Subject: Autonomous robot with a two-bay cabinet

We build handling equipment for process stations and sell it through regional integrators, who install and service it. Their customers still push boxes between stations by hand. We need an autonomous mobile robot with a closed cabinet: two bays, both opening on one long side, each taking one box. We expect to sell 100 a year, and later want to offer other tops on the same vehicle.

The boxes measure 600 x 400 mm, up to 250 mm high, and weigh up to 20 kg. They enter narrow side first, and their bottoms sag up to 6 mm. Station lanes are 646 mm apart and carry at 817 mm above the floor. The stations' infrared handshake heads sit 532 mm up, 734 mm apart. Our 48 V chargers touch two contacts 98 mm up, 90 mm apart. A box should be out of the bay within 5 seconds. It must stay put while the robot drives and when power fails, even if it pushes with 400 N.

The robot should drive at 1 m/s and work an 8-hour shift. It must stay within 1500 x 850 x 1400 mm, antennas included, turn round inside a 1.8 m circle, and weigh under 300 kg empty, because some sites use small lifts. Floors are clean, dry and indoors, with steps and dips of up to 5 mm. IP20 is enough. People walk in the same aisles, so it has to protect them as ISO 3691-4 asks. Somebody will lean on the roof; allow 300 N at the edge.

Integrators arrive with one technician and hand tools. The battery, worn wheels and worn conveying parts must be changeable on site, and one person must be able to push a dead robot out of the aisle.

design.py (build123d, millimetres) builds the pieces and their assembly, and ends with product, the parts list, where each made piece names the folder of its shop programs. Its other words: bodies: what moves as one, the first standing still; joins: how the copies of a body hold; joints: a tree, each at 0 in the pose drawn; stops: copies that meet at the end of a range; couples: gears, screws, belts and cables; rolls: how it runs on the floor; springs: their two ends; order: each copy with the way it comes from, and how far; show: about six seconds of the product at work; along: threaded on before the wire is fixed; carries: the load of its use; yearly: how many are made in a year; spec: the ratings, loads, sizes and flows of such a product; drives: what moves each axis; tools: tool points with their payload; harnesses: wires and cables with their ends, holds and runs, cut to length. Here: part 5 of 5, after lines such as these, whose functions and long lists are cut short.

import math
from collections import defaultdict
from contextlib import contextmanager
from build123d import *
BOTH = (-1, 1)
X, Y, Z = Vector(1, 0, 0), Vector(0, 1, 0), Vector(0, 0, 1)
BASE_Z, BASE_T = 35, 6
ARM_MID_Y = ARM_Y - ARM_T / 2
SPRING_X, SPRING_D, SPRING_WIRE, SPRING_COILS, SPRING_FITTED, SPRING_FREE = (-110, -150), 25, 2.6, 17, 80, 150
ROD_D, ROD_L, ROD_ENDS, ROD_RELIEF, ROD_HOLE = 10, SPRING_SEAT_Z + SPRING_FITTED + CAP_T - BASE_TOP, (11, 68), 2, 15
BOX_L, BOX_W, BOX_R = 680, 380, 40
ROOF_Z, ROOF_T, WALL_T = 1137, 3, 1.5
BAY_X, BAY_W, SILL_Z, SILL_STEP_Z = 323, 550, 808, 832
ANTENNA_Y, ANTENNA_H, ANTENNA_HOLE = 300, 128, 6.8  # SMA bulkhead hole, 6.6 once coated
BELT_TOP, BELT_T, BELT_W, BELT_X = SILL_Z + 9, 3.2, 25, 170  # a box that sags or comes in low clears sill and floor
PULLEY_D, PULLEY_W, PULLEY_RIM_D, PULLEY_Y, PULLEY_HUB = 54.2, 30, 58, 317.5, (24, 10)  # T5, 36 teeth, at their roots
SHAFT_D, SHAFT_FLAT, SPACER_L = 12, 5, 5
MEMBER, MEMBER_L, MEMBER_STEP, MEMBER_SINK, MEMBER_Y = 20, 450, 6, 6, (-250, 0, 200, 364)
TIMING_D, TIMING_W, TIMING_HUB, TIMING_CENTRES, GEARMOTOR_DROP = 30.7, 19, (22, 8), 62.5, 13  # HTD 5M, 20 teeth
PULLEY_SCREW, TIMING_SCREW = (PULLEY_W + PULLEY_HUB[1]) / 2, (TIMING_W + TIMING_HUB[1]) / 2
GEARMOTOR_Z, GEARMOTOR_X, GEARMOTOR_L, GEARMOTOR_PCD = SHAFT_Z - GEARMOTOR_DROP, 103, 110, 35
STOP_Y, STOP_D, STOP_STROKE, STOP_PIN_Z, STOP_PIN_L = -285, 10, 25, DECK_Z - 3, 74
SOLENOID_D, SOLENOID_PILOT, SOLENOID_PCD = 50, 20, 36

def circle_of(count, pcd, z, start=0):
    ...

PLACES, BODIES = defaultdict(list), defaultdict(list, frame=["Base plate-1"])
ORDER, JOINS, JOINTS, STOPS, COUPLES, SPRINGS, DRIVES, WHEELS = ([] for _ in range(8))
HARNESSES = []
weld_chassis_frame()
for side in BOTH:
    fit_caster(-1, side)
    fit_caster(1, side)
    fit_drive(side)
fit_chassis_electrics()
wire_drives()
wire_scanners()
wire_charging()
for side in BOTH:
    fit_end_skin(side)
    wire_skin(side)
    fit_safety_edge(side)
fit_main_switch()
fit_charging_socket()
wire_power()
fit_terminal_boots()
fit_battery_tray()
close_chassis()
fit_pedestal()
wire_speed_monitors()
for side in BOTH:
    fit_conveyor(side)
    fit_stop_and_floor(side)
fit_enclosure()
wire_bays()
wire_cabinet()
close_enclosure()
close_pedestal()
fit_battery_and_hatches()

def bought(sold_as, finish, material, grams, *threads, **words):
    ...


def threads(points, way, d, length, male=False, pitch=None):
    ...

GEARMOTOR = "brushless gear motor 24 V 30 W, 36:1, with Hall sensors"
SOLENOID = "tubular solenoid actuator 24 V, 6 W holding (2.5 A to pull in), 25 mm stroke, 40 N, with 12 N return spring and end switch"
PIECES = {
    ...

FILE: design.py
    "Antenna nut": bought("SMA bulkhead nut", "brass", "brass", 0.4, threads([(0, 0, 0)], Z, 6.35, 2, pitch=0.7)),
    "Carrying belt": bought("endless antistatic polyurethane timing belt 25 T5/1450, steel cords, nylon fabric on the teeth, 1 mm backing",
                            "black rubber", "TPU", 130),
    "Drive pulley": bought("timing pulley T5, 36 teeth, no flanges, bore 12", "aluminium", "aluminium", 190,
                           threads([(PULLEY_HUB[0] / 2, 0, PULLEY_SCREW)], -X, 5, 6)),
    "Toothed belt": bought("toothed belt HTD 225-5M-15", "black rubber", "rubber CR", 14),
    **{f"{name} timing pulley": bought(f"timing pulley HTD 5M, 20 teeth, bore {bore}", "aluminium", "aluminium", grams,
                                       threads([(TIMING_HUB[0] / 2, 0, TIMING_SCREW)], -X, 4, (TIMING_HUB[0] - bore) / 2))
       for name, bore, grams in (("Shaft", SHAFT_D, 36), ("Motor", 8, 41))},
    "Gearmotor": bought(GEARMOTOR, "black paint", "steel", 720, threads(circle_of(4, GEARMOTOR_PCD, 0, 45), -Z, 3, 8)),
    "Gearmotor shaft": bought(GEARMOTOR, "steel", "steel", 30),
    "Solenoid": bought(SOLENOID, "zinc steel", "steel", 1150, threads(circle_of(4, SOLENOID_PCD, 0, 45), -Z, 4, 10)),
    "Solenoid plunger": bought(SOLENOID, "steel", "steel", 120),
}
PIECES["Guide rod"]["threads"] = threads([(0, 0, -ROD_RELIEF)], -Z, 8, ROD_ENDS[0] - ROD_RELIEF, True)
PIECES["Guide rod"]["threads"] += threads([(0, 0, ROD_L + ROD_RELIEF)], Z, 8, ROD_ENDS[1] - ROD_RELIEF, True)
PIECES["Base plate"]["threads"] = threads([(x, s * ARM_MID_Y, BASE_Z) for x in SPRING_X for s in BOTH], Z, 8, BASE_T)

product = {
    "name": "Two-bay autonomous transfer robot",
    "yearly": 100,
    "pieces": PIECES,
    "bodies": BODIES,
    "joins": JOINS,
    "joints": JOINTS,
    "stops": STOPS,
    "couples": COUPLES,
    "springs": SPRINGS,
    "drives": DRIVES,
    "rolls": {"along": -X, "wheels": WHEELS},
    # A load lies on the two belts, above the middle of the bay's floor
    "tools": [{"on": f"Bay floor-{k}", "at": (e * BAY_X, 0, BELT_TOP), "payload_kg": 20} for k, e in enumerate(BOTH, 1)],
    "carries": [{"on": [f"Wear strip-{k}", f"Wear strip-{k + 1}"], "newtons": 200} for k in (1, 3)],
    "harnesses": HARNESSES,
    "order": ORDER,
    "show": [
        {"light": True, "seconds": 0.3},
        {"move": {"front load stop": STOP_STROKE, "rear load stop": STOP_STROKE}, "seconds": 0.5},
        {"move": {"roll": 800}, "seconds": 1.6},
        {"move": {"front load stop": 0, "rear load stop": 0}, "seconds": 0.5},
        {"move": {"front conveyor": 900, "rear conveyor": -900}, "seconds": 1.7, "steady": True},
        {"move": {"front load stop": STOP_STROKE, "rear load stop": STOP_STROKE}, "seconds": 0.5},
        {"move": {"roll": 0}, "seconds": 1.6},
    ],
    "spec": {"grams": 215000, "size": [2 * BOX_L, 2 * BOX_W + 10, ROOF_Z + ROOF_T + ANTENNA_H], "volts": 48, "run_hours": 8, "ip": 20,
             "loads": [{"on": "Roof-1", "newtons": 300, "way": -Z, "at": (BAY_X, 20 - BOX_W, ROOF_Z + ROOF_T)},  # somebody leans on it
                       {"on": "Stop pin-1", "newtons": 400, "way": -Y, "at": (-BAY_X, STOP_Y, SILL_Z - 1)},  # a load runs into it
                       {"on": "Back stop-1", "newtons": 400, "way": Y, "at": (-BAY_X, MEMBER_Y[-1], BELT_TOP + 10)}]},
}
